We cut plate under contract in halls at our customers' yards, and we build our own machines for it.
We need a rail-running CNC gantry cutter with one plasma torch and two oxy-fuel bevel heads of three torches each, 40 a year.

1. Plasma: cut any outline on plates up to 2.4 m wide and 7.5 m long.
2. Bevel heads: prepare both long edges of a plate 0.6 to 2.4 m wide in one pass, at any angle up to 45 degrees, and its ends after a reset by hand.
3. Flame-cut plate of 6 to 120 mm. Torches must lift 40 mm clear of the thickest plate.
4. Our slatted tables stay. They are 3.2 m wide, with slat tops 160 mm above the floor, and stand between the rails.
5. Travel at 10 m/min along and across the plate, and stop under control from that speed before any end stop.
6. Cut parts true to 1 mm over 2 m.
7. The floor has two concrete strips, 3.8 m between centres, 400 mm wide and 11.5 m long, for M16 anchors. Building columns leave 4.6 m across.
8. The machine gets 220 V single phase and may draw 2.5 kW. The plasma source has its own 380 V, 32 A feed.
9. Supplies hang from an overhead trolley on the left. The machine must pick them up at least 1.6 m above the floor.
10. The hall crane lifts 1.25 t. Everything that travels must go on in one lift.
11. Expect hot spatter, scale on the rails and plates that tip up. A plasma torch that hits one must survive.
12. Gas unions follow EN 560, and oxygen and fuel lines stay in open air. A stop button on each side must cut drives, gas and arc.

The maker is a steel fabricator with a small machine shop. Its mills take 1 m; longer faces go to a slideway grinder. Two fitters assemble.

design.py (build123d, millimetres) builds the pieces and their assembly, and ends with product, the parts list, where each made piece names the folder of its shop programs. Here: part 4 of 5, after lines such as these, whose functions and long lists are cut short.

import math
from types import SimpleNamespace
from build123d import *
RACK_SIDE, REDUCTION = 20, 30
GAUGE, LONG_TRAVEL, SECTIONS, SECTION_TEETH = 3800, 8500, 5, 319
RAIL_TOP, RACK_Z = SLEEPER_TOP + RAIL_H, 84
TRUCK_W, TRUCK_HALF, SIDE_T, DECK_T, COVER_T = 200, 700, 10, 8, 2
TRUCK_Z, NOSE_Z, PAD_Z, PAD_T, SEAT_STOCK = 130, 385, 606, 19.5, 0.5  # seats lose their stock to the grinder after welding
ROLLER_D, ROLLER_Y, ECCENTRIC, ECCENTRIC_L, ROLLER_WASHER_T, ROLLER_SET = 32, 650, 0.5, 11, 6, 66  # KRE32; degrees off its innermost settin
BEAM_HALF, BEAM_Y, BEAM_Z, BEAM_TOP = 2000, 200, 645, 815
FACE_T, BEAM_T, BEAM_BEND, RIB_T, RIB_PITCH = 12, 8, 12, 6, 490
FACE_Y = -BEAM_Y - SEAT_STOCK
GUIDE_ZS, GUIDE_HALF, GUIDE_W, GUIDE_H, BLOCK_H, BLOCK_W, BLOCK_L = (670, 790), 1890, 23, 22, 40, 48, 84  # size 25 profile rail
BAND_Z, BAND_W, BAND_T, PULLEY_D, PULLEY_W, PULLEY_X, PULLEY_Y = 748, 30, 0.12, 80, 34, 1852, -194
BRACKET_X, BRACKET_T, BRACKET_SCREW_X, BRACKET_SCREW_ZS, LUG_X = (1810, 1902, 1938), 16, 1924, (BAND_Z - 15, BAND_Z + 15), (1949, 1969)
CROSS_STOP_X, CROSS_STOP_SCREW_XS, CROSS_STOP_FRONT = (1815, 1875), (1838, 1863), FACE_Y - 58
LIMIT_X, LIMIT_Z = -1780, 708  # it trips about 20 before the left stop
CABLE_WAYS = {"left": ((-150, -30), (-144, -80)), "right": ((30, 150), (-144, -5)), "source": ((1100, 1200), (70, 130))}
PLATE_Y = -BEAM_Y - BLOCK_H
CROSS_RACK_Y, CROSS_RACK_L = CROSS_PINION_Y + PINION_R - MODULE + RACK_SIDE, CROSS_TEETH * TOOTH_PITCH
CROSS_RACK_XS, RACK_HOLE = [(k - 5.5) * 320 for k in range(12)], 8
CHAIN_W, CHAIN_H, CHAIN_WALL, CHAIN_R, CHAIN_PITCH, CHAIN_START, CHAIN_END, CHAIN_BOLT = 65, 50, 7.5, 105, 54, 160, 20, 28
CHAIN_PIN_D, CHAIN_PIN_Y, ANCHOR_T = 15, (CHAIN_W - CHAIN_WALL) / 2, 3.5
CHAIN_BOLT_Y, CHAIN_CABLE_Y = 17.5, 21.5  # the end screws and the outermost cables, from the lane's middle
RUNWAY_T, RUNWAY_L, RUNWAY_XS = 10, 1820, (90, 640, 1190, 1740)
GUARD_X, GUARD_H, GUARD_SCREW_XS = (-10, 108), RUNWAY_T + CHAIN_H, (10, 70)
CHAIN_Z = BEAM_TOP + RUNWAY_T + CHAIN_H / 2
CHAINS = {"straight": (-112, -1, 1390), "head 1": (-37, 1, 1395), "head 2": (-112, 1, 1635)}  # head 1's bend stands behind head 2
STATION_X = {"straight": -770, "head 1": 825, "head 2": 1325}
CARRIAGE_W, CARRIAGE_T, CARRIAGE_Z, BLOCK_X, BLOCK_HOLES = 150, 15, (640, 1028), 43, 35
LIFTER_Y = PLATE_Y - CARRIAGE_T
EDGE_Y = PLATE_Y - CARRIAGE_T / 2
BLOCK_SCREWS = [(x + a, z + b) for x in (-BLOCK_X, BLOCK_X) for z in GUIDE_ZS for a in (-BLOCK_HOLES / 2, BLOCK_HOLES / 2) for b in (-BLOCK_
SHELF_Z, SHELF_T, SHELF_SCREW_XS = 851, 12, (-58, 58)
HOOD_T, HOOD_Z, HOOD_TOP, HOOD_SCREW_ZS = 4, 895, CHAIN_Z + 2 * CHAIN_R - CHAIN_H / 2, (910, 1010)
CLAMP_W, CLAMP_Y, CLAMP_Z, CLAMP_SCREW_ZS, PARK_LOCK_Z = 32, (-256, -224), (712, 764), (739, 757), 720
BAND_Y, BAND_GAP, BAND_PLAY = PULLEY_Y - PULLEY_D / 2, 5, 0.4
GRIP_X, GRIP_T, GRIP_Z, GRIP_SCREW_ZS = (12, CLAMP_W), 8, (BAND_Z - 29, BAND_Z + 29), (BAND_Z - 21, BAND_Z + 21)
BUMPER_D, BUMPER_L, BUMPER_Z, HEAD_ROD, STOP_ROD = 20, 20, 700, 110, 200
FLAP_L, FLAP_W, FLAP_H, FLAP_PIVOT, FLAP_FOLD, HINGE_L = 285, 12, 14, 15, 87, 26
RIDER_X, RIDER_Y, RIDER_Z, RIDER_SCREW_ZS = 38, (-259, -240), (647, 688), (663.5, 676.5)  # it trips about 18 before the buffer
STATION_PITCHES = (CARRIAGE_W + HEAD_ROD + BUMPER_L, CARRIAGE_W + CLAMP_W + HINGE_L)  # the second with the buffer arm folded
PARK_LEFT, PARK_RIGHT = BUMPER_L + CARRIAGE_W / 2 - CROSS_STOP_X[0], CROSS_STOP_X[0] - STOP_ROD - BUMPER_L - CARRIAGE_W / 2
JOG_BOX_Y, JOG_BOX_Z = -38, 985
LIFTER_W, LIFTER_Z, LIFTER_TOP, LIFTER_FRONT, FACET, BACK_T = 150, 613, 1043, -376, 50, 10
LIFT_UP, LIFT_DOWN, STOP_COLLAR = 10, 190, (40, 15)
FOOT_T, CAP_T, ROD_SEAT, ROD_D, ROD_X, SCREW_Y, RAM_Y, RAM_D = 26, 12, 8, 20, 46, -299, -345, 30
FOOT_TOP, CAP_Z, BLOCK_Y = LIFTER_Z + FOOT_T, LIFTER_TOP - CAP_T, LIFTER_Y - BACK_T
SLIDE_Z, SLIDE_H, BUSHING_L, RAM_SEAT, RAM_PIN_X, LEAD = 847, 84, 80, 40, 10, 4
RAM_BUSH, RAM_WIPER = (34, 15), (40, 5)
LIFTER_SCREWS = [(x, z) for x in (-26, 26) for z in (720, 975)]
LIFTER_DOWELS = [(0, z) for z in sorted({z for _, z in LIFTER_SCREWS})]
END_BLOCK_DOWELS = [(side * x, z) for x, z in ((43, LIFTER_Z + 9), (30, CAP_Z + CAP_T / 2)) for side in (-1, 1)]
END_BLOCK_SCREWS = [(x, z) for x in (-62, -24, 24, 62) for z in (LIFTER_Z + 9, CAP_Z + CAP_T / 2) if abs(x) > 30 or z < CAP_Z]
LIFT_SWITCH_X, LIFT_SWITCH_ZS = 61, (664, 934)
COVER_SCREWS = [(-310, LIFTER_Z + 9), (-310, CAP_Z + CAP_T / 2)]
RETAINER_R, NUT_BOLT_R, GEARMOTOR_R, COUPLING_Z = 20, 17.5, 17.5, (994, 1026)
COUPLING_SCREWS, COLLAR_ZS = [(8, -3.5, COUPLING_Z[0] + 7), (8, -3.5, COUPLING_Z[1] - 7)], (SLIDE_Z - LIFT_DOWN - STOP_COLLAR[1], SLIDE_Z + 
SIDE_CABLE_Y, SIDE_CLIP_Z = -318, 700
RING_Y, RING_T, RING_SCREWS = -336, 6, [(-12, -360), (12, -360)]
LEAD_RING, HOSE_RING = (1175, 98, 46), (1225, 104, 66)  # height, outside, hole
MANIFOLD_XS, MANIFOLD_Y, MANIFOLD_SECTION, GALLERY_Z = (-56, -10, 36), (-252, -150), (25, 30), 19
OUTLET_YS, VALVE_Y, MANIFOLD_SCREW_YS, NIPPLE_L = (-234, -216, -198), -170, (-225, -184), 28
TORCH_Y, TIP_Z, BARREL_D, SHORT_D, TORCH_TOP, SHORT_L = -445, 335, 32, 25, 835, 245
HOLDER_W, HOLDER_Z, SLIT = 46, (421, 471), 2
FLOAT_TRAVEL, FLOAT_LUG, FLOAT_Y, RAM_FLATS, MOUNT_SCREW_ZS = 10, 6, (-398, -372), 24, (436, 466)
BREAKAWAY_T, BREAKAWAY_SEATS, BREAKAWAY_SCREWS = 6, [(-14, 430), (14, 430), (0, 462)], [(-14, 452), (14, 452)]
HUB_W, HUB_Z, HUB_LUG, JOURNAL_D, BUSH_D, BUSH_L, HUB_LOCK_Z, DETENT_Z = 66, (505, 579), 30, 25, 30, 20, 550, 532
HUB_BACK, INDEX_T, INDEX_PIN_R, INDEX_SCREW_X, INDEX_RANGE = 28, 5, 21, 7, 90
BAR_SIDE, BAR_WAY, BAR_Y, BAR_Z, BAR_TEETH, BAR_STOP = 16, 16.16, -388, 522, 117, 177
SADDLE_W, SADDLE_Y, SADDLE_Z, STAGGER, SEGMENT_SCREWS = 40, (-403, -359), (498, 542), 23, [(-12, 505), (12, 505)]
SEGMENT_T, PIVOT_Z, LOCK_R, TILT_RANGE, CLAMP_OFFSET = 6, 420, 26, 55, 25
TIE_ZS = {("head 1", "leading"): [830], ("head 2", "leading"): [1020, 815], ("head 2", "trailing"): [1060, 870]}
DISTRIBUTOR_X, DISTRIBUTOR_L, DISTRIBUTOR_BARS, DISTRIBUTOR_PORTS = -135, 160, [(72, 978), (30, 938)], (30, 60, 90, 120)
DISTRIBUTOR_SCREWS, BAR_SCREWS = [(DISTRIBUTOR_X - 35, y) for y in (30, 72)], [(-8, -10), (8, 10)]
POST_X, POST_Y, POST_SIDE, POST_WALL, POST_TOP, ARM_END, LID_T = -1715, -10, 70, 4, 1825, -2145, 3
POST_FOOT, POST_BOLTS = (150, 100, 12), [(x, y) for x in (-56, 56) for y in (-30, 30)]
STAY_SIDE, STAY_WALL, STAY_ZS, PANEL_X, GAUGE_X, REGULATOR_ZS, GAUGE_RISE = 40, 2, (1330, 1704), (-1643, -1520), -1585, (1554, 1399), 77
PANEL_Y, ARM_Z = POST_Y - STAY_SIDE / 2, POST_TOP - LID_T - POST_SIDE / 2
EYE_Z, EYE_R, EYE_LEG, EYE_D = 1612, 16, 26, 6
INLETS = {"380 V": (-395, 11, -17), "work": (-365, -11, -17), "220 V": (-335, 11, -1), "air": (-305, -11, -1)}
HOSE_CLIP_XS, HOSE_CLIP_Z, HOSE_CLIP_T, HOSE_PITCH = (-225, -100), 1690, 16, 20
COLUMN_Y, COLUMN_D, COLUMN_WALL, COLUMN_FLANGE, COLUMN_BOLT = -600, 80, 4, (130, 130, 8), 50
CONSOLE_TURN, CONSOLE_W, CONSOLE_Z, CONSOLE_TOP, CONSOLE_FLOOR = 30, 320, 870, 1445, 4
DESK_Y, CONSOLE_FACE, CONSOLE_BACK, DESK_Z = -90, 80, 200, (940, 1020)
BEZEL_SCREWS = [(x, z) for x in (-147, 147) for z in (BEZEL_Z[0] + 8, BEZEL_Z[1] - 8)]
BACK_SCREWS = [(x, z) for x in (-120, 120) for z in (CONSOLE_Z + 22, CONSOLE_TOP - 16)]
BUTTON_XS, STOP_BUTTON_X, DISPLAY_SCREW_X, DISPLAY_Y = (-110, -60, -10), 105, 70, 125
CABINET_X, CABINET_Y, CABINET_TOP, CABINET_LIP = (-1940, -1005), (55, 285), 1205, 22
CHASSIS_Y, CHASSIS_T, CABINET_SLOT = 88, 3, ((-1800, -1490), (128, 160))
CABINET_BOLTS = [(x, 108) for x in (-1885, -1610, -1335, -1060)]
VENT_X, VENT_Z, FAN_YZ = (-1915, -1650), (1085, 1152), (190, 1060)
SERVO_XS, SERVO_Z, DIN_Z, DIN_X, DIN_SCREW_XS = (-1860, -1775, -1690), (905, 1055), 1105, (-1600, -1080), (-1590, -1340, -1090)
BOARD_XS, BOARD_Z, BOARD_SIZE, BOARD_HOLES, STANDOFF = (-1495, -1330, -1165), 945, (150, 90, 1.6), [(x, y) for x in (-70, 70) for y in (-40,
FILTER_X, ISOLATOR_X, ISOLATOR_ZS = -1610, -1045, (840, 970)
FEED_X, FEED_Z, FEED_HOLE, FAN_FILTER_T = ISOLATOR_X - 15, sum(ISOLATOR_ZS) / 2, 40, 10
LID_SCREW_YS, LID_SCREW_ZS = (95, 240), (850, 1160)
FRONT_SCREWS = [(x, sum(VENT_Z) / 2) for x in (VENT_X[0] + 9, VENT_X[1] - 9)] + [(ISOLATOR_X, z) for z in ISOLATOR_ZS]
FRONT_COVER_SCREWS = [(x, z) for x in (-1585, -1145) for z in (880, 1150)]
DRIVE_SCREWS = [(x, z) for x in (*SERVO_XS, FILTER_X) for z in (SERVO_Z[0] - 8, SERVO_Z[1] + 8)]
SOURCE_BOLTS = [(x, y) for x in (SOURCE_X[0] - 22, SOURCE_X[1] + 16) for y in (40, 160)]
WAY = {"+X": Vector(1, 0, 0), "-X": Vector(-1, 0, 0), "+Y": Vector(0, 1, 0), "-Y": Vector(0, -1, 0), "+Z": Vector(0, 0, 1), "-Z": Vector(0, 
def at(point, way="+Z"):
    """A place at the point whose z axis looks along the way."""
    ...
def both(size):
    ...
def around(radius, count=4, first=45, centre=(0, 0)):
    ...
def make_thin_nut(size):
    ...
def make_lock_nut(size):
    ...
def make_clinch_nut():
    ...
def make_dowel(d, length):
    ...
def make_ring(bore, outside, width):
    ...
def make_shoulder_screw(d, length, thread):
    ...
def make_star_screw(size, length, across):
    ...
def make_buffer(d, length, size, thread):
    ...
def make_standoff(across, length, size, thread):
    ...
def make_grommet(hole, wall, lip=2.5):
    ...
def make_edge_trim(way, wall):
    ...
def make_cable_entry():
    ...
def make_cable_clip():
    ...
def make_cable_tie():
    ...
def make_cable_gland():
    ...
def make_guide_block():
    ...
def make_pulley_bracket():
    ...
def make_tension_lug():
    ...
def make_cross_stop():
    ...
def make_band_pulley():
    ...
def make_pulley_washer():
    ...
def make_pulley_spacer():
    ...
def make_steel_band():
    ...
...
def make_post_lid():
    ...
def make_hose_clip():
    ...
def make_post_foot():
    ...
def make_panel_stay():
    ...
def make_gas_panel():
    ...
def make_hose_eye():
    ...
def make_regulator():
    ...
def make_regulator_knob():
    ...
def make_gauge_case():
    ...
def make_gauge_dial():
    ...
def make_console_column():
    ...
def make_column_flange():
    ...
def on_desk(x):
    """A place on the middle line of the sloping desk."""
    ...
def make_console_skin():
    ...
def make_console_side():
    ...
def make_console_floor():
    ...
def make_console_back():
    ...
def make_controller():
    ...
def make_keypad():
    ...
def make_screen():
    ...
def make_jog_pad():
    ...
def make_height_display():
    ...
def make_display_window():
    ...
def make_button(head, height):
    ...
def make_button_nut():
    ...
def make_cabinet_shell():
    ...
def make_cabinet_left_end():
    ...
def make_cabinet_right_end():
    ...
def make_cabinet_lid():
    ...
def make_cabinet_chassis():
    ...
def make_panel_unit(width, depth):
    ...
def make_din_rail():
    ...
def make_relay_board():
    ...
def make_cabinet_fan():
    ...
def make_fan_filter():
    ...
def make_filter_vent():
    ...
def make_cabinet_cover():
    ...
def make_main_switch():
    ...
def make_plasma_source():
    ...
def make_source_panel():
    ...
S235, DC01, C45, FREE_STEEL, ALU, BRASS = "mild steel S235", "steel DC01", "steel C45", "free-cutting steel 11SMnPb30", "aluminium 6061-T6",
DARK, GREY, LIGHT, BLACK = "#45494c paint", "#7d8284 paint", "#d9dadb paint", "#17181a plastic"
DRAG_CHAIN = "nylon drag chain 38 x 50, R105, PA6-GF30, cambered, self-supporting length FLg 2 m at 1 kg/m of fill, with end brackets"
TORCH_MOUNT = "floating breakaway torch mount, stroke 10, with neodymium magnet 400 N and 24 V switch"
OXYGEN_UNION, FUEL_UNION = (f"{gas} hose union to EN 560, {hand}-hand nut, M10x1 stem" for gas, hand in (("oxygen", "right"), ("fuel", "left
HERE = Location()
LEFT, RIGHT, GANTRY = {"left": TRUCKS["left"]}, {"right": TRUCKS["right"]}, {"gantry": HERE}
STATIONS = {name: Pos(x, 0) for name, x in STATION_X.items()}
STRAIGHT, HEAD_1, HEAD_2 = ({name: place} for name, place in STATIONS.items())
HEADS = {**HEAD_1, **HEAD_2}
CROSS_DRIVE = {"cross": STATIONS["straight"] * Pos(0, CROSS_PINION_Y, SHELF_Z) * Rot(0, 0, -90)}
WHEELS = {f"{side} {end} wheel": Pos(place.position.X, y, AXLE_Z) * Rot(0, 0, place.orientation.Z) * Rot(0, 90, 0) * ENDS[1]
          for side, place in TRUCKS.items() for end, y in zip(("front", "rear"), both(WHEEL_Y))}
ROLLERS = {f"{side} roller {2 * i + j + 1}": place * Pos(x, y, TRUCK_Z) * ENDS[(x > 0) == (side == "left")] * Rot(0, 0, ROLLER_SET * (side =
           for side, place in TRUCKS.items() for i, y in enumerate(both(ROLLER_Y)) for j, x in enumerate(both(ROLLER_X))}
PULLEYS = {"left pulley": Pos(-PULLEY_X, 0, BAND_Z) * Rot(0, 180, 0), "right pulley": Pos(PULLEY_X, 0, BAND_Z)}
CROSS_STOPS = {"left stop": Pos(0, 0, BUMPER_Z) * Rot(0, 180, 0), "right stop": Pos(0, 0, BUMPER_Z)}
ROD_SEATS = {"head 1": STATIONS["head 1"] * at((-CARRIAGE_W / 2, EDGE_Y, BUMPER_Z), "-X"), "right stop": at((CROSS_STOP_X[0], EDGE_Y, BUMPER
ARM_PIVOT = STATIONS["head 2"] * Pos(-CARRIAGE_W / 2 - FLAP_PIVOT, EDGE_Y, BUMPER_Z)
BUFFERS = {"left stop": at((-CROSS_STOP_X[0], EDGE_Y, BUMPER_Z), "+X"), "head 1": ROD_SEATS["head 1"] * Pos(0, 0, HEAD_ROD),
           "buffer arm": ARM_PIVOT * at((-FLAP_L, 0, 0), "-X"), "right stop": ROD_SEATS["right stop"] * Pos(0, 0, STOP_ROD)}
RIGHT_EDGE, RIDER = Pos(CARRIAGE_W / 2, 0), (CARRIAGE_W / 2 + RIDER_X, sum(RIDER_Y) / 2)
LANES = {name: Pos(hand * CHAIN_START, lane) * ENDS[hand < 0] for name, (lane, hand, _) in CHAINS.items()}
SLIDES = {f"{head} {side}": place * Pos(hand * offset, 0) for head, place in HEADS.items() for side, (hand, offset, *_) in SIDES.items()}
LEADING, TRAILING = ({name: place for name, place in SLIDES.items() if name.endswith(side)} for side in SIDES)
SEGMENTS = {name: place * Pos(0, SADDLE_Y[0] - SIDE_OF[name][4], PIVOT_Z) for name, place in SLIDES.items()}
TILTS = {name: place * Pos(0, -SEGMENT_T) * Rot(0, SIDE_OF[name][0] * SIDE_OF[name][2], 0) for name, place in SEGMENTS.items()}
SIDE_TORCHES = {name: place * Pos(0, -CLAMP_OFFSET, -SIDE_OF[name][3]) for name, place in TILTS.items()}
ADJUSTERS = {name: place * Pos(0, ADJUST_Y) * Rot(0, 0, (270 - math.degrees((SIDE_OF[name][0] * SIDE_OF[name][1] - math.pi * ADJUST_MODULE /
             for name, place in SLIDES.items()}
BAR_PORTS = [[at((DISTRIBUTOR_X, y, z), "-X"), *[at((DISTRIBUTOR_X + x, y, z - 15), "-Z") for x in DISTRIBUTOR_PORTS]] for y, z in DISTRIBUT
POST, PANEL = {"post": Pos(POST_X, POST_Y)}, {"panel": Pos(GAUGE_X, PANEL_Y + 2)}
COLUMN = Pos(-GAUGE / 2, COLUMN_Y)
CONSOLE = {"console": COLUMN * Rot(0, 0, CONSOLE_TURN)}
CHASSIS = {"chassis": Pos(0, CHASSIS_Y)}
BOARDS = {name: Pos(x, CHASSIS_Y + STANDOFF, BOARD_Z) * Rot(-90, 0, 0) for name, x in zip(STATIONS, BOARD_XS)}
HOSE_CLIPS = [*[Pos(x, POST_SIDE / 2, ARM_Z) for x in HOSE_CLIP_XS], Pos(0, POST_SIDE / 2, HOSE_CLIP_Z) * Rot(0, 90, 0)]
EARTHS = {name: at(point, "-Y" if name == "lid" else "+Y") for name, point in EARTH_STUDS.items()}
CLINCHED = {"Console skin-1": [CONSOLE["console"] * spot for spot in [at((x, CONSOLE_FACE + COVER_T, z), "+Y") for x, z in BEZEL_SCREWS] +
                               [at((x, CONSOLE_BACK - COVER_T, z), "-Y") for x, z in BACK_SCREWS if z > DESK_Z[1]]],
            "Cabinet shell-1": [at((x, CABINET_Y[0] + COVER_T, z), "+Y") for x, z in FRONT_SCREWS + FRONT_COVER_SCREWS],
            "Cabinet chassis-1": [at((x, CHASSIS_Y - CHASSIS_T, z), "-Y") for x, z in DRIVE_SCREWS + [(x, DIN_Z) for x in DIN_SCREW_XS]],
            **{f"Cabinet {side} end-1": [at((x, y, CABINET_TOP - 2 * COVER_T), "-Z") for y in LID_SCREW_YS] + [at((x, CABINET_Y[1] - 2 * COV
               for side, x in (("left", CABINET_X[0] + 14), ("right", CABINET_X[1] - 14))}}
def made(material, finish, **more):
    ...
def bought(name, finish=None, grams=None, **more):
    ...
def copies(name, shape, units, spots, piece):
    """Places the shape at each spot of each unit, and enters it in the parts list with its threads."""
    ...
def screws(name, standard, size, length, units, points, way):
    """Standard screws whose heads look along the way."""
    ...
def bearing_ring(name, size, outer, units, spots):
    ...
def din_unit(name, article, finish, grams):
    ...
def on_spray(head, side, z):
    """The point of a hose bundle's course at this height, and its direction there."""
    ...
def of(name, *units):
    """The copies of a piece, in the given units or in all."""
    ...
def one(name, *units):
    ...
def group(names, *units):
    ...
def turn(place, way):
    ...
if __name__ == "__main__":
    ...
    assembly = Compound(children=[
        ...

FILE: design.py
        *screws("Cross rack screw", "ISO10642", 6, 30, GANTRY, [(x, CROSS_RACK_Y - RACK_HOLE, BEAM_TOP + RACK_SIDE - 0.1) for x in CROSS_RACK_XS], "+Z"),  # Cross rack screw
        *copies("Pulley bracket", make_pulley_bracket(), PULLEYS, HERE, made(S235, "blackened steel")),  # Pulley bracket
        *screws("Bracket screw", "ISO4762", 8, 25, PULLEYS, [(BRACKET_SCREW_X - PULLEY_X, FACE_Y - BRACKET_T, z - BAND_Z) for z in BRACKET_SCREW_ZS], "-Y"),  # Bracket screw
        *copies("Tension lug", make_tension_lug(), GANTRY, HERE, made(S235, "blackened steel")),  # Tension lug
        *screws("Lug screw", "ISO4762", 8, 25, GANTRY, [(sum(LUG_X) / 2, FACE_Y - BRACKET_T, z) for z in BRACKET_SCREW_ZS], "-Y"),  # Lug screw
        *screws("Tension screw", "ISO4762", 8, 50, GANTRY, [(LUG_X[1], FACE_Y - BRACKET_T / 2, BAND_Z)], "+X"),  # Tension screw
        *copies("Band pulley", make_band_pulley(), PULLEYS, Pos(0, PULLEY_Y), made(FREE_STEEL, "steel")),  # Band pulley
        *bearing_ring("Pulley bearing outer ring", "6000", True, PULLEYS, [Pos(0, PULLEY_Y) * flip * Pos(0, 0, PULLEY_W / 2 - 8) for flip in (HERE, Rot(180, 0, 0))]),  # Pulley bearing outer ring
        *bearing_ring("Pulley bearing inner ring", "6000", False, PULLEYS, [Pos(0, PULLEY_Y) * flip * Pos(0, 0, PULLEY_W / 2 - 8) for flip in (HERE, Rot(180, 0, 0))]),  # Pulley bearing inner ring
        *copies("Pulley washer", make_pulley_washer(), PULLEYS, [Pos(0, PULLEY_Y, z) for z in (PULLEY_W / 2, -PULLEY_W / 2 - 2)], made(FREE_STEEL, "steel")),  # Pulley washer
        *copies("Pulley spacer", make_pulley_spacer(), PULLEYS, Pos(0, PULLEY_Y, 8 - PULLEY_W / 2), made(FREE_STEEL, "steel")),  # Pulley spacer
        *copies("Pulley pin", make_dowel(10, 55), PULLEYS, Pos(0, PULLEY_Y, -27.5), bought("ISO2338 10x55")),  # Pulley pin
        *copies("Steel band", make_steel_band(), GANTRY, Pos(0, PULLEY_Y, BAND_Z), bought("spring steel band 30 x 0.12, cut to length", "steel", 218, material="spring steel", flexible=True)),  # Steel band
        *copies("Cross limit switch", make_cross_switch(), GANTRY, at((LIMIT_X, FACE_Y, LIMIT_Z), "-Y"), bought("inductive limit switch M18, 24 V", "blackened steel", 60)),  # Cross limit switch
        *copies("Cross stop", make_cross_stop(), CROSS_STOPS, HERE, made(S235, "blackened steel")),  # Cross stop
        *screws("Cross stop screw", "ISO4762", 8, 70, CROSS_STOPS, [(x, CROSS_STOP_FRONT, 0) for x in CROSS_STOP_SCREW_XS], "-Y"),  # Cross stop screw
        *copies("Stop rod", make_standoff(13, STOP_ROD, 6, 10), GANTRY, ROD_SEATS["right stop"], bought("steel hexagon standoff M6 x 200", "zinc steel", 225)),  # Stop rod
        *copies("Left edge trim", make_edge_trim(CABLE_WAYS["left"], BEAM_T), GANTRY, Pos(0, 0, BEAM_TOP), bought("rubber edge trim, cut to length", "black rubber", 15, material="rubber")),  # Left edge trim
        *copies("Right edge trim", make_edge_trim(CABLE_WAYS["right"], BEAM_T), GANTRY, Pos(0, 0, BEAM_TOP), bought("rubber edge trim, cut to length", "black rubber", 20, material="rubber")),  # Right edge trim
        *copies("Source edge trim", make_edge_trim(CABLE_WAYS["source"], BEAM_T), GANTRY, Pos(0, 0, BEAM_TOP), bought("rubber edge trim, cut to length", "black rubber", 13, material="rubber")),  # Source edge trim
        *copies("Chain runway", make_chain_runway(), LANES, Pos(0, 0, BEAM_TOP), made(ALU, "black anodised aluminium")),  # Chain runway
        *screws("Runway screw", "ISO10642", 6, 20, LANES, [(x, 0, BEAM_TOP + RUNWAY_T - 0.1) for x in RUNWAY_XS], "+Z"),  # Runway screw
        *copies("Chain guard", make_chain_guard(), {"straight": LANES["straight"]}, Pos(0, 0, BEAM_TOP), made(DC01, GREY)),  # Chain guard
        *screws("Guard screw", "ISO7380", 4, 8, {"straight": LANES["straight"]}, [(x, CHAIN_W / 2 + COVER_T, BEAM_TOP + RUNWAY_T / 2) for x in GUARD_SCREW_XS], "+Y"),  # Guard screw
        *copies("Straight drag chain", make_drag_chain("straight"), {"straight": LANES["straight"]}, Pos(0, 0, CHAIN_Z), bought(DRAG_CHAIN, BLACK, 2650)),  # Straight drag chain
        *copies("Long drag chain", make_drag_chain("head 1"), {"head 1": LANES["head 1"]}, Pos(0, 0, CHAIN_Z), bought(DRAG_CHAIN, BLACK, 2600)),  # Long drag chain
        *copies("Short drag chain", make_drag_chain("head 2"), {"head 2": LANES["head 2"]}, Pos(0, 0, CHAIN_Z), bought(DRAG_CHAIN, BLACK, 2580)),  # Short drag chain
        *copies("Straight chain pins", make_chain_pins("straight"), {"straight": LANES["straight"]}, [Pos(0, y, CHAIN_Z) for y in both(CHAIN_PIN_Y)], bought(DRAG_CHAIN, "white plastic", 75)),  # Straight chain pins
        *copies("Long chain pins", make_chain_pins("head 1"), {"head 1": LANES["head 1"]}, [Pos(0, y, CHAIN_Z) for y in both(CHAIN_PIN_Y)], bought(DRAG_CHAIN, "white plastic", 73)),  # Long chain pins
        *copies("Short chain pins", make_chain_pins("head 2"), {"head 2": LANES["head 2"]}, [Pos(0, y, CHAIN_Z) for y in both(CHAIN_PIN_Y)], bought(DRAG_CHAIN, "white plastic", 72)),  # Short chain pins
        *copies("Chain anchor", make_chain_anchor(), LANES, Pos(0, 0, BEAM_TOP + RUNWAY_T), bought(DRAG_CHAIN, BLACK, 15)),  # Chain anchor
        *screws("Chain anchor screw", "ISO10642", 5, 12, LANES, [(CHAIN_BOLT, y, BEAM_TOP + RUNWAY_T + ANCHOR_T - 0.1) for y in both(CHAIN_BOLT_Y)], "+Z"),  # Chain anchor screw
        *screws("Chain end screw", "ISO7380", 4, 8, STATIONS, lambda u: [(CHAINS[u][1] * (CHAIN_END + CHAIN_BOLT), CHAINS[u][0] + y, HOOD_TOP + 3) for y in both(CHAIN_BOLT_Y)], "+Z"),  # Chain end screw

        *copies("Guide block", make_guide_block(), STATIONS, [Pos(x, -BEAM_Y, z) for x in both(BLOCK_X) for z in GUIDE_ZS], bought("profile rail block size 25, HGH25CA", "steel", 510)),  # Guide block
        *copies("Driven plate", make_driven_plate(), STRAIGHT, HERE, made(S235, DARK)),  # Driven plate
        *copies("Towed plate", make_towed_plate(), HEADS, HERE, made(S235, DARK)),  # Towed plate
        *screws("Block screw", "ISO4762", 6, 16, STATIONS, [(x, LIFTER_Y + 6.5, z) for x, z in BLOCK_SCREWS], "-Y"),  # Block screw
        *copies("Drive shelf", make_drive_shelf(), CROSS_DRIVE, HERE, made(S235, "blackened steel")),  # Drive shelf
        *screws("Shelf screw", "ISO4762", 6, 20, STRAIGHT, [(x, LIFTER_Y + 6.5, SHELF_Z - SHELF_T / 2) for x in SHELF_SCREW_XS], "-Y"),  # Shelf screw
        *copies("Driven hood", make_driven_hood(), STRAIGHT, HERE, made(S235, DARK)),  # Driven hood
        *copies("Long hood", make_long_hood(), HEAD_1, HERE, made(S235, DARK)),  # Long hood
        *copies("Short hood", make_short_hood(), HEAD_2, HERE, made(S235, DARK)),  # Short hood
        *screws("Hood screw", "ISO7380", 5, 12, STATIONS, [at((s * (CARRIAGE_W / 2 + HOOD_T), EDGE_Y, z), Vector(s, 0, 0)) for s in both(1) for z in HOOD_SCREW_ZS], None),  # Hood screw
        *copies("Jog box", make_jog_box(), HEAD_1, HERE, bought("switch box 24 V, raises and lowers both heads", BLACK, 200)),  # Jog box
        *screws("Jog box screw", "ISO4762", 4, 10, HEAD_1, [(-CARRIAGE_W / 2 - HOOD_T - 6, JOG_BOX_Y + y, JOG_BOX_Z) for y in both(24)], "-X"),  # Jog box screw
        *copies("Band grip", make_band_grip(), STRAIGHT, RIGHT_EDGE, made(S235, "blackened steel")),  # Band grip
        *copies("Grip plate", make_grip_plate(), STRAIGHT, RIGHT_EDGE, made(C45, "blackened steel")),  # Grip plate
        *screws("Grip screw", "ISO4762", 6, 30, STRAIGHT, [((CARRIAGE_W + sum(GRIP_X)) / 2, CLAMP_Y[0], z) for z in GRIP_SCREW_ZS], "-Y"),  # Grip screw
        *copies("Band clamp", make_band_clamp(), HEADS, RIGHT_EDGE, made(S235, "blackened steel")),  # Band clamp
        *screws("Band clamp screw", "ISO4762", 5, 35, STATIONS, [(CARRIAGE_W / 2 + CLAMP_W - 5.5, EDGE_Y, z) for z in CLAMP_SCREW_ZS], "+X"),  # Band clamp screw
        *copies("Band lock screw", make_star_screw(8, 30, 30), HEADS, RIGHT_EDGE * at((CLAMP_W / 2, BAND_Y - BAND_T - 30, BAND_Z), "-Y"), bought("star knob screw M8 x 30, swivelling brass pad", BLACK, 28)),  # Band lock screw
        *copies("Parking screw", make_star_screw(6, 80, 25), HEADS, RIGHT_EDGE * at((CLAMP_W / 2, FACE_Y - 2 - 80, PARK_LOCK_Z), "-Y"), bought("star knob screw M6 x 80, brass tip", BLACK, 26)),  # Parking screw
        *copies("Switch bracket", make_switch_bracket(), STATIONS, RIGHT_EDGE, made(S235, "zinc steel")),  # Switch bracket
        *screws("Switch bracket screw", "ISO7380", 4, 10, STATIONS, [(CARRIAGE_W / 2 + 3, EDGE_Y, z) for z in RIDER_SCREW_ZS], "+X"),  # Switch bracket screw
        *copies("Carriage switch", make_carriage_switch(), STATIONS, Pos(*RIDER, RIDER_Z[0]), bought("inductive limit switch M12, 24 V, range 8", "blackened steel", 30)),  # Carriage switch
        *copies("Buffer rod", make_standoff(13, HEAD_ROD, 6, 10), {"head 1": ROD_SEATS["head 1"]}, HERE, bought("steel hexagon standoff M6 x 110", "zinc steel", 125)),  # Buffer rod
        *copies("Arm hinge", make_arm_hinge(), {"head 2": ARM_PIVOT}, HERE, made(S235, "blackened steel")),  # Arm hinge
        *screws("Arm hinge screw", "ISO4762", 5, 12, {"head 2": ARM_PIVOT}, [(FLAP_PIVOT - 4, 0, z - BUMPER_Z) for z in CLAMP_SCREW_ZS], "-X"),  # Arm hinge screw
        *copies("Buffer arm", make_buffer_arm(), {"buffer arm": ARM_PIVOT}, HERE, made(S235, "blackened steel")),  # Buffer arm
        *copies("Arm pivot screw", make_shoulder_screw(8, FLAP_W, 11), {"head 2": ARM_PIVOT}, at((0, -FLAP_W / 2, 0), "+Y"), bought("shoulder screw ISO 7379 8 x 12, M6", "blackened steel", 12)),  # Arm pivot screw
        *copies("Carriage buffer", make_buffer(BUMPER_D, BUMPER_L, 6, 10), BUFFERS, HERE, bought("polyurethane buffer 20 x 20, 90 Shore A, with M6 stud", "black rubber", 14)),  # Carriage buffer

        *copies("Lifter back", make_lifter_back(), STATIONS, HERE, made(ALU, "aluminium")),  # Lifter back
        *copies("Lifter foot", make_lifter_foot(), STATIONS, HERE, made(ALU, "aluminium")),  # Lifter foot
        *copies("Lifter cap", make_lifter_cap(), STATIONS, HERE, made(ALU, "aluminium")),  # Lifter cap
        *screws("End block screw", "ISO4762", 5, 16, STATIONS, [(x, LIFTER_Y - 5.5, z) for x, z in END_BLOCK_SCREWS], "+Y"),  # End block screw
        *copies("End block dowel", make_dowel(5, 16), STATIONS, [at((x, BLOCK_Y - 8, z), "+Y") for x, z in END_BLOCK_DOWELS], bought("ISO2338 5x16")),  # End block dowel
        *copies("Lifter dowel", make_dowel(8, 24), STATIONS, [at((x, PLATE_Y, z), "-Y") for x, z in LIFTER_DOWELS], bought("ISO2338 8x24")),  # Lifter dowel
        *copies("Ram bush", make_ring(RAM_D + 0.08, *RAM_BUSH), STATIONS, Pos(0, RAM_Y, FOOT_TOP - RAM_BUSH[1]), bought("plain bush 30 x 34 x 15, steel-backed PTFE", "bronze", 22)),  # Ram bush
        *copies("Ram wiper", make_ring(RAM_D, *RAM_WIPER), STATIONS, Pos(0, RAM_Y, LIFTER_Z), bought("rod wiper 30 x 40 x 5, FKM lip in a steel case", "black rubber", 9)),  # Ram wiper
        *screws("Lifter screw", "ISO4762", 8, 25, STATIONS, [(x, BLOCK_Y, z) for x, z in LIFTER_SCREWS], "-Y"),  # Lifter screw
        *copies("Guide rod", make_guide_rod(), STATIONS, [Pos(x, SCREW_Y, FOOT_TOP - ROD_SEAT) for x in both(ROD_X)], bought("hardened and ground linear shaft 20 h6, cut to length", "steel", 1005, material="hardened shaft steel")),  # Guide rod
        *copies("Lifter slide", make_lifter_slide(), STATIONS, HERE, made(ALU, "aluminium")),  # Lifter slide
        *copies("Ball bushing", make_ring(ROD_D + 0.04, 32, BUSHING_L), STATIONS, [Pos(x, SCREW_Y, SLIDE_Z) for x in both(ROD_X)], bought("linear ball bushing LM20LUU 20 x 32 x 80", "steel", 165)),  # Ball bushing
        *copies("Lead screw", make_lead_screw(), STATIONS, Pos(0, SCREW_Y), bought("trapezoidal lead screw Tr16x4 with bronze flange nut, ends machined", "steel", 480)),  # Lead screw
        *copies("Lead nut", make_lead_nut(), STATIONS, Pos(0, SCREW_Y, SLIDE_Z), bought("trapezoidal lead screw Tr16x4 with bronze flange nut, ends machined", "bronze", 150)),  # Lead nut
        *screws("Lead nut screw", "ISO4762", 4, 16, STATIONS, [(x, y, SLIDE_Z - 8) for x, y in around(NUT_BOLT_R, centre=(0, SCREW_Y))], "-Z"),  # Lead nut screw
        *bearing_ring("Screw bearing outer ring", "6001", True, STATIONS, [Pos(0, SCREW_Y, FOOT_TOP - z) for z in (16, 8)]),  # Screw bearing outer ring
        *bearing_ring("Screw bearing inner ring", "6001", False, STATIONS, [Pos(0, SCREW_Y, FOOT_TOP - z) for z in (16, 8)]),  # Screw bearing inner ring
        *copies("Bearing retainer", make_bearing_retainer(), STATIONS, Pos(0, SCREW_Y, FOOT_TOP), made(S235, "zinc steel")),  # Bearing retainer
        *screws("Retainer screw", "ISO7380", 4, 10, STATIONS, [(x, SCREW_Y, FOOT_TOP + 3) for x in both(RETAINER_R)], "+Z"),  # Retainer screw
        *copies("Screw sleeve", make_screw_sleeve(), STATIONS, Pos(0, SCREW_Y, LIFTER_Z - 1), made(FREE_STEEL, "steel")),  # Screw sleeve
        *copies("Bearing nut", make_thin_nut(12), STATIONS, [at((0, SCREW_Y, LIFTER_Z - z), "-Z") for z in (1, 7)], bought("ISO4035 M12x1")),  # Bearing nut
        *copies("Shaft coupling", make_shaft_coupling(), STATIONS, Pos(0, SCREW_Y), bought("clamping shaft coupling 8 to 8, 25 x 32", "aluminium", 36)),  # Shaft coupling
        *screws("Coupling screw", "ISO4762", 3, 10, STATIONS, [(x, SCREW_Y + y, z) for x, y, z in COUPLING_SCREWS], "-Y"),  # Coupling screw
        *copies("Stop collar", make_stop_collar(), STATIONS, [Pos(x, SCREW_Y, z) for z in COLLAR_ZS for x in both(ROD_X)], bought("shaft collar 20 x 40 x 15", "blackened steel", 105)),  # Stop collar
        *screws("Stop collar screw", "ISO4026", 6, 8, STATIONS, [(x, SCREW_Y - ROD_D / 2 - 8, z + STOP_COLLAR[1] / 2) for z in COLLAR_ZS for x in both(ROD_X)], "-Y"),  # Stop collar screw
        *copies("Gearmotor case", make_gearmotor_case(), STATIONS, Pos(0, SCREW_Y, LIFTER_TOP), bought("DC gear motor 24 V 50 W, 250 rpm, 1.2 N m, with Hall encoder", GREY, 480)),  # Gearmotor case
        *copies("Gearmotor shaft", make_gearmotor_shaft(), STATIONS, Pos(0, SCREW_Y, LIFTER_TOP), bought("DC gear motor 24 V 50 W, 250 rpm, 1.2 N m, with Hall encoder", "steel", 170)),  # Gearmotor shaft
        *screws("Gearmotor screw", "ISO4762", 4, 20, STATIONS, [(x, y, CAP_Z) for x, y in around(GEARMOTOR_R, centre=(0, SCREW_Y))], "-Z"),  # Gearmotor screw
        *copies("Lift limit switch", make_lift_switch(), STATIONS, [Pos(LIFT_SWITCH_X, 0, z) for z in LIFT_SWITCH_ZS], bought("flat inductive limit switch 20 x 32 x 8, 24 V, flush, PNP normally closed, range 5 on all metals", BLACK, 12)),  # Lift limit switch
        *screws("Lift switch screw", "ISO4762", 3, 10, STATIONS, [(LIFT_SWITCH_X + x, BLOCK_Y - 4.5, z) for z in LIFT_SWITCH_ZS for x in both(6)], "-Y"),  # Lift switch screw
        *copies("Lifter cover", make_lifter_cover(), STATIONS, HERE, made(DC01, GREY)),  # Lifter cover
        *screws("Cover screw", "ISO7380", 4, 10, STATIONS, [at((s * LIFTER_W / 2, y, z), Vector(s, 0, 0)) for s in both(1) for y, z in COVER_SCREWS], None),  # Cover screw
        *copies("Cable clip", make_cable_clip(), STATIONS, Pos(LIFTER_W / 2, SIDE_CABLE_Y, SIDE_CLIP_Z), bought("self-adhesive cable clip 19 x 19", "white plastic", 1, material="nylon")),  # Cable clip
        *copies("Hose tie", make_cable_tie(), HEADS, lambda u: [at(*on_spray(u, side, z)) for (head, side), zs in TIE_ZS.items() if head == u for z in zs], bought("cable tie 4.8 x 160", "white plastic", 1, material="nylon")),  # Hose tie
        *copies("Lead ring", make_lead_ring(), STRAIGHT, HERE, made(S235, GREY)),  # Lead ring
        *copies("Hose ring", make_hose_ring(), HEADS, HERE, made(S235, GREY)),  # Hose ring
        *copies("Lead grommet", make_grommet(LEAD_RING[2], RING_T, 7.5), STRAIGHT, at((0, RING_Y, LEAD_RING[0]), "+Y"), bought("split grommet for a 46 hole, bore 31", "black rubber", 12, material="rubber")),  # Lead grommet
        *copies("Hose grommet", make_grommet(HOSE_RING[2], RING_T), HEADS, at((0, RING_Y, HOSE_RING[0]), "+Y"), bought("snap-in grommet for a 66 hole", "black rubber", 10, material="rubber")),  # Hose grommet
        *screws("Ring screw", "ISO4762", 6, 16, STATIONS, [(x, y, LIFTER_TOP + RING_T) for x, y in RING_SCREWS], "+Z"),  # Ring screw
        *copies("Straight ram", make_straight_ram(), STRAIGHT, Pos(0, RAM_Y), made(C45, "chrome")),  # Straight ram
        *copies("Swivel ram", make_swivel_ram(), HEADS, Pos(0, RAM_Y), made(C45, "chrome")),  # Swivel ram
        *copies("Ram dowel", make_dowel(5, 16), STATIONS, Pos(RAM_PIN_X, RAM_Y, SLIDE_Z + RAM_SEAT - 8), bought("ISO2338 5x16")),  # Ram dowel
        *screws("Ram screw", "ISO4762", 10, 60, STATIONS, [(0, RAM_Y, SLIDE_Z + SLIDE_H)], "+Z"),  # Ram screw

        *copies("Mount body", make_mount_body(), STRAIGHT, HERE, bought(TORCH_MOUNT, "black anodised aluminium", 170)),  # Mount body
        *copies("Mount magnet", make_mount_magnet(), STRAIGHT, HERE, bought(TORCH_MOUNT, "black anodised aluminium", 230)),  # Mount magnet
        *screws("Mount screw", "ISO4762", 6, 35, STRAIGHT, [(0, RAM_Y + RAM_FLATS / 2, z) for z in MOUNT_SCREW_ZS], "+Y"),  # Mount screw
        *copies("Breakaway plate", make_breakaway_plate(), STRAIGHT, HERE, made(S235, "blackened steel")),  # Breakaway plate
        *screws("Breakaway screw", "ISO10642", 5, 16, STRAIGHT, [(x, FLOAT_Y[0] - 0.1, z) for x, z in BREAKAWAY_SCREWS], "+Y"),  # Breakaway screw
        *copies("Torch holder", make_torch_holder(), STRAIGHT, HERE, made(ALU, "black anodised aluminium")),  # Torch holder
        *screws("Holder screw", "ISO4762", 6, 40, STRAIGHT, [(HOLDER_W / 2, TORCH_Y - BARREL_D / 2 - 8, sum(HOLDER_Z) / 2)], "+X"),  # Holder screw
        *copies("Plasma torch", make_plasma_torch(), STRAIGHT, Pos(0, TORCH_Y, TIP_Z), bought("plasma machine torch 100 A, barrel 32", "#9a9d9f plastic", 900)),  # Plasma torch
        *copies("Plasma torch cap", make_plasma_cap(), STRAIGHT, Pos(0, TORCH_Y, TIP_Z), bought("plasma machine torch 100 A, barrel 32", "white plastic", 250)),  # Plasma torch cap
        *copies("Swivel hub", make_swivel_hub(), HEADS, HERE, made(ALU, "#6a6e70 paint")),  # Swivel hub
        *copies("Swivel bush", make_swivel_bush(), HEADS, [at((0, RAM_Y, HUB_Z[0] + BUSH_L), "-Z"), at((0, RAM_Y, HUB_Z[1] - BUSH_L))], made("phosphor bronze", "bronze")),  # Swivel bush
        *copies("Index plate", make_index_plate(), HEADS, Pos(0, RAM_Y, HUB_Z[0] - 0.1), made("stainless steel 304", "stainless steel")),  # Index plate
        *screws("Index plate screw", "ISO4762", 5, 16, HEADS, [(x, RAM_Y, HUB_Z[0] - 0.1 - INDEX_T) for x in both(INDEX_SCREW_X)], "-Z"),  # Index plate screw
        *copies("Index pin", make_dowel(5, 16), HEADS, at((0, RAM_Y - INDEX_PIN_R, HUB_Z[0] + 10), "-Z"), bought("ISO2338 5x16")),  # Index pin
        *copies("Index detent", make_ball_plunger(), HEADS, at((JOURNAL_D / 2, RAM_Y, DETENT_Z), "+X"), bought("ball plunger M8 x 16, ball 4.5", "blackened steel", 4)),  # Index detent
        *copies("Index lock screw", make_star_screw(8, 30, 30), HEADS, at((0, RAM_Y + JOURNAL_D / 2 - 0.02 + 30, HUB_LOCK_Z), "+Y"), bought("star knob screw M8 x 30, brass tip", BLACK, 28)),  # Index lock screw
        *copies("Middle torch", make_middle_torch(), HEADS, Pos(0, TORCH_Y, TIP_Z), bought("oxy-fuel machine torch, barrel 32, with valves and flashback arrestors", "chrome", 1950)),  # Middle torch
        *screws("Hub screw", "ISO4762", 6, 40, HEADS, [(HOLDER_W / 2, TORCH_Y - BARREL_D / 2 - 8, HUB_Z[0] + HUB_LUG / 2)], "+X"),  # Hub screw
        *copies("Crossbar", make_crossbar(), HEADS, Pos(0, BAR_Y, BAR_Z), made(C45, "blackened steel")),  # Crossbar
        *screws("Crossbar set screw", "ISO4026", 6, 8, HEADS, [(0, BAR_Y, BAR_Z - BAR_SIDE / 2 - 8)], "-Z"),  # Crossbar set screw
        *screws("Crossbar stop screw", "ISO4762", 4, 10, HEADS, [(x, BAR_Y - 2, BAR_Z + BAR_SIDE / 2) for x in both(BAR_STOP)], "+Z"),  # Crossbar stop screw
        *copies("Leading slide", make_leading_slide(), LEADING, HERE, made(BRASS, "nickel")),  # Leading slide
        *copies("Trailing slide", make_trailing_slide(), TRAILING, HERE, made(BRASS, "nickel")),  # Trailing slide
        *copies("Adjusting pinion", make_adjusting_pinion(), ADJUSTERS, HERE, made(FREE_STEEL, "steel")),  # Adjusting pinion
        *copies("Adjusting knob", make_adjusting_knob(), ADJUSTERS, Pos(0, 0, SADDLE_Z[1] + 0.1), made(ALU, "aluminium")),  # Adjusting knob
        *screws("Knob set screw", "ISO4026", 4, 5, ADJUSTERS, [(9, 0, SADDLE_Z[1] + 5.1)], "+X"),  # Knob set screw
        *copies("Slide lock screw", make_star_screw(5, 20, 20), SLIDES, at((0, BAR_Y - 2, BAR_Z - BAR_SIDE / 2 - 20), "-Z"), bought("star knob screw M5 x 20, brass tip", BLACK, 8)),  # Slide lock screw
        *copies("Leading segment", make_leading_segment(), {name: SEGMENTS[name] for name in LEADING}, HERE, made("stainless steel 304", "stainless steel")),  # Leading segment
        *copies("Trailing segment", make_trailing_segment(), {name: SEGMENTS[name] for name in TRAILING}, HERE, made("stainless steel 304", "stainless steel")),  # Trailing segment
        *screws("Segment screw", "ISO7380", 5, 12, SEGMENTS, [(x, -SEGMENT_T, z - PIVOT_Z) for x, z in SEGMENT_SCREWS], "-Y"),  # Segment screw
        *copies("Torch clamp", make_torch_clamp(), TILTS, HERE, made(BRASS, "nickel")),  # Torch clamp
        *copies("Tilt pin", make_dowel(8, 16), TILTS, at((0, -11, 0), "+Y"), bought("ISO2338 8x16")),  # Tilt pin
        *copies("Tilt lock screw", make_star_screw(6, 15, 25), TILTS, at((0, SEGMENT_T, -LOCK_R), "+Y"), bought("star knob screw M6 x 15", BLACK, 12)),  # Tilt lock screw
        *screws("Torch clamp screw", "ISO4762", 6, 30, TILTS, [(18, -CLAMP_OFFSET - SHORT_D / 2 - 8, 2 - LOCK_R / 2)], "+X"),  # Torch clamp screw
        *copies("Side torch", make_side_torch(), SIDE_TORCHES, HERE, bought("short oxy-fuel bevel torch, barrel 25, with valves and flashback arrestors", "chrome", 950)),  # Side torch

        *copies("Manifold", make_manifold(), HEADS, [Pos(x, 0, HOOD_TOP) for x in MANIFOLD_XS], made(BRASS, "brass")),  # Manifold
        *screws("Manifold screw", "ISO7380", 5, 10, HEADS, [(x, y, HOOD_TOP - HOOD_T) for x in MANIFOLD_XS for y in MANIFOLD_SCREW_YS], "-Z"),  # Manifold screw
        *copies("Solenoid valve", make_solenoid_valve(), HEADS, [Pos(x, VALVE_Y, HOOD_TOP + MANIFOLD_SECTION[1]) for x in MANIFOLD_XS], bought("solenoid gas valve 24 V 8 W, normally closed, cleaned for oxygen, M10x1", BLACK, 260)),  # Solenoid valve
        *copies("Torch nipple", make_hose_nipple(), HEADS, [Pos(x, y, HOOD_TOP + MANIFOLD_SECTION[1]) for x in MANIFOLD_XS[:2] for y in OUTLET_YS], bought(OXYGEN_UNION, "brass", 18)),  # Torch nipple
        *copies("Torch fuel nipple", make_hose_nipple(True), HEADS, [Pos(MANIFOLD_XS[2], y, HOOD_TOP + MANIFOLD_SECTION[1]) for y in OUTLET_YS], bought(FUEL_UNION, "brass", 18)),  # Torch fuel nipple
        *copies("Manifold plug", make_port_plug(), HEADS, [at((x, MANIFOLD_Y[0], HOOD_TOP + GALLERY_Z), "-Y") for x in MANIFOLD_XS], bought("port plug M10x1", "brass", 10)),  # Manifold plug
        *copies("Distributor bracket", make_distributor_bracket(), GANTRY, HERE, made(S235, GREY)),  # Distributor bracket
        *screws("Distributor screw", "ISO4762", 6, 12, GANTRY, [(x, y, BEAM_TOP + 4) for x, y in DISTRIBUTOR_SCREWS], "+Z"),  # Distributor screw
        *copies("Distributor bar", make_distributor_bar(), GANTRY, [Pos(DISTRIBUTOR_X, y, z) for y, z in DISTRIBUTOR_BARS], made(BRASS, "nickel")),  # Distributor bar
        *screws("Bar screw", "ISO7380", 4, 12, GANTRY, [(DISTRIBUTOR_X - 4, y + a, z + b) for y, z in DISTRIBUTOR_BARS for a, b in BAR_SCREWS], "-X"),  # Bar screw
        *copies("Distributor nipple", make_hose_nipple(), GANTRY, BAR_PORTS[0], bought(OXYGEN_UNION, "brass", 18)),  # Distributor nipple
        *copies("Distributor fuel nipple", make_hose_nipple(True), GANTRY, BAR_PORTS[1][:3], bought(FUEL_UNION, "brass", 18)),  # Distributor fuel nipple
        *copies("Distributor plug", make_port_plug(), GANTRY, [at((DISTRIBUTOR_X + DISTRIBUTOR_L, y, z), "+X") for y, z in DISTRIBUTOR_BARS] + BAR_PORTS[1][3:], bought("port plug M10x1", "brass", 10)),  # Distributor plug

        *copies("Post", make_post(), POST, HERE, made(S235, "#62676a paint")),  # Post
        *copies("Post foot", make_post_foot(), POST, Pos(0, 0, BEAM_TOP), made(S235, "#62676a paint")),  # Post foot
        *copies("Post lid", make_post_lid(), POST, [Pos(0, 0, POST_TOP - LID_T), Pos(ARM_END - POST_X, 0, ARM_Z) * Rot(0, 90, 0)], made(S235, "#62676a paint")),  # Post lid
        *copies("Post arm", make_post_arm(), POST, Pos(0, 0, ARM_Z), made(S235, "#a9acae paint")),  # Post arm
        *copies("Cable gland", make_cable_gland(), POST, [at((x, POST_SIDE / 2, ARM_Z + z), "+Y") for x, z, _ in INLETS.values()], bought("cable gland M20x1.5, grips 10 to 14", BLACK, 12)),  # Cable gland
        *copies("Hose clip", make_hose_clip(), POST, HOSE_CLIPS, bought("twin hose clip 12", BLACK, 6)),  # Hose clip
        *screws("Hose clip screw", "ISO4762", 4, 20, POST, [clip * at((0, HOSE_CLIP_T, 0), "+Y") for clip in HOSE_CLIPS], None),  # Hose clip screw
        *copies("Panel stay", make_panel_stay(), POST, [Pos(0, 0, z) for z in STAY_ZS], made(S235, "#62676a paint")),  # Panel stay
        *copies("Gas panel", make_gas_panel(), GANTRY, Pos(GAUGE_X, 0), made(DC01, "#62676a paint")),  # Gas panel
        *copies("Hose eye", make_hose_eye(), GANTRY, Pos(PANEL_X[1], PANEL_Y + 11, EYE_Z), made(S235, "#62676a paint")),  # Hose eye
        *screws("Post screw", "ISO4762", 8, 20, POST, [(x, y, BEAM_TOP + POST_FOOT[2]) for x, y in POST_BOLTS], "+Z"),  # Post screw
        *copies("Regulator", make_regulator(), PANEL, [Pos(0, COVER_T, z) for z in REGULATOR_ZS], bought("panel gas regulator, for oxygen to 10 bar or for fuel to 1.5 bar", "brass", 900)),  # Regulator
        *copies("Regulator knob", make_regulator_knob(), PANEL, [at((0, 0, z), "-Y") for z in REGULATOR_ZS], bought("regulator bonnet with knob, M30x1.5", BLACK, 90)),  # Regulator knob
        *copies("Gauge case", make_gauge_case(), PANEL, [Pos(0, 0, z + GAUGE_RISE) * Rot(90, 0, 0) for z in REGULATOR_ZS], bought("pressure gauge 63, rear stem M14x1.5", "chrome", 130)),  # Gauge case
        *copies("Gauge dial", make_gauge_dial(), PANEL, [Pos(0, 0, z + GAUGE_RISE) * Rot(90, 0, 0) for z in REGULATOR_ZS], bought("pressure gauge 63, rear stem M14x1.5", "white plastic", 15)),  # Gauge dial

        *copies("Console column", make_console_column(), CONSOLE, HERE, made(S235, DARK)),  # Console column
        *copies("Column flange", make_column_flange(), GANTRY, [COLUMN * Pos(0, 0, NOSE_Z), CONSOLE["console"] * Pos(0, 0, CONSOLE_Z - COLUMN_FLANGE[2])], made(S235, DARK)),  # Column flange
        *screws("Column screw", "ISO4762", 8, 16, {"column": COLUMN}, [(x, y, NOSE_Z + COLUMN_FLANGE[2]) for x in both(COLUMN_BOLT) for y in both(COLUMN_BOLT)], "+Z"),  # Column screw
        *screws("Console screw", "ISO4762", 8, 25, CONSOLE, [(x, y, CONSOLE_Z - COLUMN_FLANGE[2]) for x in both(COLUMN_BOLT) for y in both(COLUMN_BOLT)], "-Z"),  # Console screw
        *copies("Console nut", make_lock_nut(8), CONSOLE, [Pos(x, y, CONSOLE_Z + CONSOLE_FLOOR) for x in both(COLUMN_BOLT) for y in both(COLUMN_BOLT)], bought("ISO7040 M8")),  # Console nut
        *copies("Console skin", make_console_skin(), CONSOLE, HERE, made(DC01, DARK)),  # Console skin
        *copies("Console side", make_console_side(), CONSOLE, [Pos(-CONSOLE_W / 2, 0), Pos(CONSOLE_W / 2 - COVER_T, 0)], made(DC01, GREY)),  # Console side
        *copies("Console floor", make_console_floor(), CONSOLE, HERE, made(S235, DARK)),  # Console floor
        *copies("Console back", make_console_back(), CONSOLE, HERE, made(DC01, DARK)),  # Console back
        *screws("Console back screw", "ISO7380", 4, 8, CONSOLE, [(x, CONSOLE_BACK + COVER_T, z) for x, z in BACK_SCREWS], "+Y"),  # Console back screw
        *copies("Controller", make_controller(), CONSOLE, HERE, bought("CNC cutting controller 24 V 30 W with screen and keypad", "#3c4043 plastic", 4200)),  # Controller
        *copies("Screen", make_screen(), CONSOLE, HERE, bought("CNC cutting controller 24 V 30 W with screen and keypad", "white plastic", 600)),  # Screen
        *copies("Keypad", make_keypad(), CONSOLE, HERE, bought("CNC cutting controller 24 V 30 W with screen and keypad", "#c9cbcc plastic", 80)),  # Keypad
        *screws("Controller screw", "ISO7380", 4, 12, CONSOLE, [(x, CONSOLE_FACE - 6, z) for x, z in BEZEL_SCREWS], "-Y"),  # Controller screw
        *copies("Jog pad", make_jog_pad(), CONSOLE, HERE, bought("CNC cutting controller 24 V 30 W with screen and keypad", "#b4b6b6 plastic", 120)),  # Jog pad
        *copies("Height display", make_height_display(), CONSOLE, HERE, bought("arc voltage height controller 24 V", LIGHT, 700)),  # Height display
        *copies("Display window", make_display_window(), CONSOLE, HERE, bought("arc voltage height controller 24 V", BLACK, 5)),  # Display window
        *screws("Display screw", "ISO7380", 4, 10, CONSOLE, [(x, DISPLAY_Y, CONSOLE_TOP - COVER_T) for x in both(DISPLAY_SCREW_X)], "-Z"),  # Display screw
        *copies("Push button", make_button(22, 13), CONSOLE, [on_desk(x) for x in BUTTON_XS], bought("push button 22 mm, 24 V", BLACK, 40)),  # Push button
        *copies("Stop button", make_button(40, 30), GANTRY, [CONSOLE["console"] * on_desk(STOP_BUTTON_X), at((GAUGE / 2, BEAM_Y, 730), "+Y")], bought("emergency stop button 22 mm, two channels", "#8c2a22 plastic", 60)),  # Stop button
        *copies("Button nut", make_button_nut(), CONSOLE, [on_desk(x) * at((0, 0, -COVER_T), "-Z") for x in (*BUTTON_XS, STOP_BUTTON_X)], bought("panel nut M22x1", BLACK, 3)),  # Button nut

        *copies("Cabinet shell", make_cabinet_shell(), GANTRY, HERE, made(DC01, LIGHT)),  # Cabinet shell
        *copies("Cabinet left end", make_cabinet_left_end(), GANTRY, Pos(CABINET_X[0], 0), made(DC01, LIGHT)),  # Cabinet left end
        *copies("Cabinet right end", make_cabinet_right_end(), GANTRY, Pos(CABINET_X[1], 0), made(DC01, LIGHT)),  # Cabinet right end
        *copies("Cabinet lid", make_cabinet_lid(), GANTRY, HERE, made(DC01, LIGHT)),  # Cabinet lid
        *screws("Lid screw", "ISO7380", 4, 8, GANTRY, [spot for x in (CABINET_X[0] + 14, CABINET_X[1] - 14) for spot in [at((x, y, CABINET_TOP)) for y in LID_SCREW_YS] + [at((x, CABINET_Y[1], z), "+Y") for z in LID_SCREW_ZS]], None),  # Lid screw
        *copies("Cabinet chassis", make_cabinet_chassis(), GANTRY, HERE, made("galvanised steel DX51D", "zinc steel")),  # Cabinet chassis
        *copies("Chassis grommet", make_grommet(FEED_HOLE, CHASSIS_T), CHASSIS, at((FEED_X, 0, FEED_Z), "+Y"), bought("snap-in grommet for a 40 hole", "black rubber", 6, material="rubber")),  # Chassis grommet
        *screws("Cabinet screw", "ISO4762", 8, 16, GANTRY, [(x, y, BEAM_TOP + COVER_T + CHASSIS_T) for x, y in CABINET_BOLTS], "+Z"),  # Cabinet screw
        *copies("Cable entry", make_cable_entry(), GANTRY, Pos(0, 0, BEAM_TOP + COVER_T), bought("split rubber cable entry plate, IP54", "black rubber", 70, material="rubber")),  # Cable entry
        *copies("Clinch nut", make_clinch_nut(), dict.fromkeys(CLINCHED, HERE), CLINCHED.get, bought("CLINCH M4")),  # Clinch nut
        *copies("Servo drive", make_panel_unit(60, 140), CHASSIS, [Pos(x, 0) for x in SERVO_XS], bought("servo drive 220 V, 750 W, 4 A, 12 A peak, with stop input", "#303336 plastic", 1500)),  # Servo drive
        *copies("Mains filter", make_panel_unit(50, 70), CHASSIS, Pos(FILTER_X, 0), bought("mains filter 250 V 16 A", "zinc steel", 600)),  # Mains filter
        *screws("Drive screw", "ISO7380", 4, 10, CHASSIS, [(x, 3, z) for x, z in DRIVE_SCREWS], "+Y"),  # Drive screw
        *copies("DIN rail", make_din_rail(), CHASSIS, Pos(0, 0, DIN_Z), bought("DIN rail 35 x 7.5, 520 long", "zinc steel", 170)),  # DIN rail
        *screws("DIN rail screw", "ISO7380", 4, 8, CHASSIS, [(x, 1, DIN_Z) for x in DIN_SCREW_XS], "+Y"),  # DIN rail screw
        *din_unit("Circuit breaker", "circuit breaker, two poles, 230 V C16", "white plastic", 230),  # Circuit breaker
        *din_unit("Contactor", "contactor 230 V 25 A, coil 24 V, mirror contact", "#c9cbcc plastic", 380),  # Contactor
        *din_unit("DC contactor", "contactor 24 V DC 32 A, two poles in series, coil 24 V, mirror contact", "#c9cbcc plastic", 420),  # DC contactor
        *din_unit("Plasma contactor", "contactor 400 V 40 A, three poles, coil 24 V, mirror contact", "#c9cbcc plastic", 560),  # Plasma contactor
        *din_unit("Safety relay", "safety relay 24 V, two channels, two instant contacts and one delayed by 0.5 s, of 6 A", "yellow plastic", 190),  # Safety relay
        *din_unit("Control supply", "power supply 230 V to 24 V 5 A", "aluminium", 450),  # Control supply
        *din_unit("Power supply", "power supply 230 V to 24 V 20 A", "aluminium", 1500),  # Power supply
        *din_unit("Terminal block", "terminal strip 24 A with 4 A fuses in its 24 V ways", "#8d9193 plastic", 160),  # Terminal block
        *copies("Earth stud", make_dowel(5, 12), EARTHS, HERE, bought("STUD M5x12")),  # Earth stud
        *copies("Earth nut", make_lock_nut(5), EARTHS, lambda u: [Pos(0, 0, CHASSIS_T if u == "chassis" else COVER_T)], bought("ISO7040 M5")),  # Earth nut
        *copies("Relay board", make_relay_board(), BOARDS, HERE, made("FR4", "green")),  # Relay board
        *copies("Board standoff", make_standoff(5.5, STANDOFF, 3, 5), BOARDS, [Pos(x, y, -STANDOFF) for x, y in BOARD_HOLES], bought("hexagon standoff M3 x 10, male and female", "brass", 2)),  # Board standoff
        *screws("Board screw", "ISO4762", 3, 6, BOARDS, [(x, y, BOARD_SIZE[2]) for x, y in BOARD_HOLES], "+Z"),  # Board screw
        *copies("Cabinet fan", make_cabinet_fan(), GANTRY, at((CABINET_X[1] - COVER_T, *FAN_YZ), "-X"), bought("fan 120 x 25, 24 V 4 W", BLACK, 160)),  # Cabinet fan
        *copies("Fan filter", make_fan_filter(), GANTRY, at((CABINET_X[1], *FAN_YZ), "+X"), bought("inlet grille with filter mat for a 120 fan", LIGHT, 60)),  # Fan filter
        *screws("Fan screw", "ISO7380", 4, 45, GANTRY, [(CABINET_X[1] + FAN_FILTER_T, FAN_YZ[0] + a, FAN_YZ[1] + b) for a in both(52.5) for b in both(52.5)], "+X"),  # Fan screw
        *copies("Fan nut", make_lock_nut(4), GANTRY, [at((CABINET_X[1] - COVER_T - 25, FAN_YZ[0] + a, FAN_YZ[1] + b), "-X") for a in both(52.5) for b in both(52.5)], bought("ISO10511 M4")),  # Fan nut
        *copies("Cabinet cover", make_cabinet_cover(), GANTRY, HERE, made(DC01, LIGHT)),  # Cabinet cover
        *screws("Cabinet cover screw", "ISO7380", 4, 8, GANTRY, [(x, CABINET_Y[0] - COVER_T, z) for x, z in FRONT_COVER_SCREWS], "-Y"),  # Cabinet cover screw
        *copies("Filter vent", make_filter_vent(), GANTRY, HERE, bought("outlet grille with filter mat", BLACK, 70)),  # Filter vent
        *copies("Main switch", make_main_switch(), GANTRY, HERE, bought("lockable main switch 400 V 40 A, six poles, in its enclosure", "#7d8284 plastic", 520)),  # Main switch
        *screws("Front screw", "ISO4762", 4, 10, GANTRY, [(x, CABINET_Y[0] - 5, z) for x, z in FRONT_SCREWS], "-Y"),  # Front screw
        *copies("Plasma source", make_plasma_source(), GANTRY, HERE, bought("inverter plasma source 380 V, 100 A, with its own fuses and fan", "#5a6063 paint", 36000)),  # Plasma source
        *copies("Plasma source panel", make_source_panel(), GANTRY, HERE, bought("inverter plasma source 380 V, 100 A, with its own fuses and fan", LIGHT, 500)),  # Plasma source panel
        *screws("Source screw", "ISO4762", 8, 12, GANTRY, [(x, y, BEAM_TOP + 4) for x, y in SOURCE_BOLTS], "+Z"),  # Source screw
    ])

    # ------------------------------------------------------------ links and joints

    DRIVE_OF = {"left": "Long", "right": "Long", "cross": "Cross"}
    TRAVEL_OF = {"straight": "cross travel", "head 1": "head 1 carriage travel", "head 2": "head 2 carriage travel"}
    CHAIN = "Straight drag chain, Long drag chain, Short drag chain, Straight chain pins, Long chain pins, Short chain pins"
    CARRIAGE = ("Guide block, Driven plate, Towed plate, Block screw, Shelf screw, Driven hood, Long hood, Short hood, Hood screw, Jog box, Jog box screw, "
                "Band grip, Grip plate, Grip screw, Band clamp, Band clamp screw, Band lock screw, Parking screw, Switch bracket, Switch bracket screw, Carriage switch, "
                "Buffer rod, Arm hinge, Arm hinge screw, Arm pivot screw, Carriage buffer, Chain end screw, Stop collar, Stop collar screw, "
                "Lifter back, Lifter foot, Lifter cap, End block screw, End block dowel, Lifter screw, Lifter dowel, Ram bush, Ram wiper, Guide rod, "
                "Screw bearing outer ring, Bearing retainer, Retainer screw, Gearmotor case, Gearmotor screw, Lift limit switch, Lift switch screw, Lifter cover, Cover screw, Cable clip, "
                "Lead ring, Hose ring, Lead grommet, Hose grommet, Ring screw, Manifold, Manifold screw, Solenoid valve, Torch nipple, Torch fuel nipple, Manifold plug, " + CHAIN)
    bodies = {"track": group("Sleeper, Levelling screw, Floor rail, Fishplate, Fishplate dowel, Fishplate screw, Rail clip, Clip screw, Long rack, Long rack screw, "
                             "End stop, End stop screw, Rail buffer, Switch dog"), "gantry": []}
    joints, couples, stops, joins, drives = [], [], [], [], []

    def joint(name, kind, on, moves, members, place, axis, **more):
        bodies[moves] = bodies.get(moves, []) + members
        joints.append({"name": name, "type": kind, "on": on, "moves": moves, "at": place.position, "axis": turn(place, WAY[axis]), **more})

    def join(kind, first, *others):
        joins.extend([first, other, kind] for other in others)

    joint("long travel", "slide", "track", "gantry", [], Pos(-GAUGE / 2, 0, RAIL_TOP), "+Y", range=[0, LONG_TRAVEL], lifts_off=True)
    for name, place in WHEELS.items():
        joint(name, "hinge", "gantry", name, group("Wheel, Wheel bearing outer ring", name), Pos(place.position), "+X")
        couples.append({"follows": name, "drive": "long travel", "friction": True, "between": [one("Wheel", name), of("Floor rail", name.split()[0])[-name.startswith("left")]]})
        join("press", one("Wheel", name), *of("Wheel bearing outer ring", name))
    for name, place in ROLLERS.items():
        joint(name, "hinge", "gantry", name, group("Guide roller, Floating roller", name), place * Pos(ECCENTRIC, 0, -7), "+Z")
    for name, place in PULLEYS.items():
        joint(name, "hinge", "gantry", name, group("Band pulley, Pulley bearing outer ring", name), Pos(place.position) * Pos(0, PULLEY_Y), "+Z")
        join("press", one("Band pulley", name), *of("Pulley bearing outer ring", name))
        join("press", one("Pulley bracket", name), one("Pulley pin", name))
    couples.append({"follows": "right pulley", "drive": "left pulley", "between": of("Band pulley")[::-1], "belt": "Steel band-1"})

    # Buffers keep the heads, in their detents, clear of the plasma torch and of the truck, and of each other while the facing torches are up to 130 out.
    # Only to park them close are the heads turned along the rails and the buffer arm between them lifted; a carriage then has its whole range.
    def parked(name, end):
        k = list(STATIONS).index(name)
        return (PARK_LEFT + sum(STATION_PITCHES[:k]) if end < 0 else PARK_RIGHT - sum(STATION_PITCHES[k:])) - STATION_X[name]

    TURNED = {**{f"{head} index": -INDEX_RANGE for head in HEADS}, "buffer arm": FLAP_FOLD}
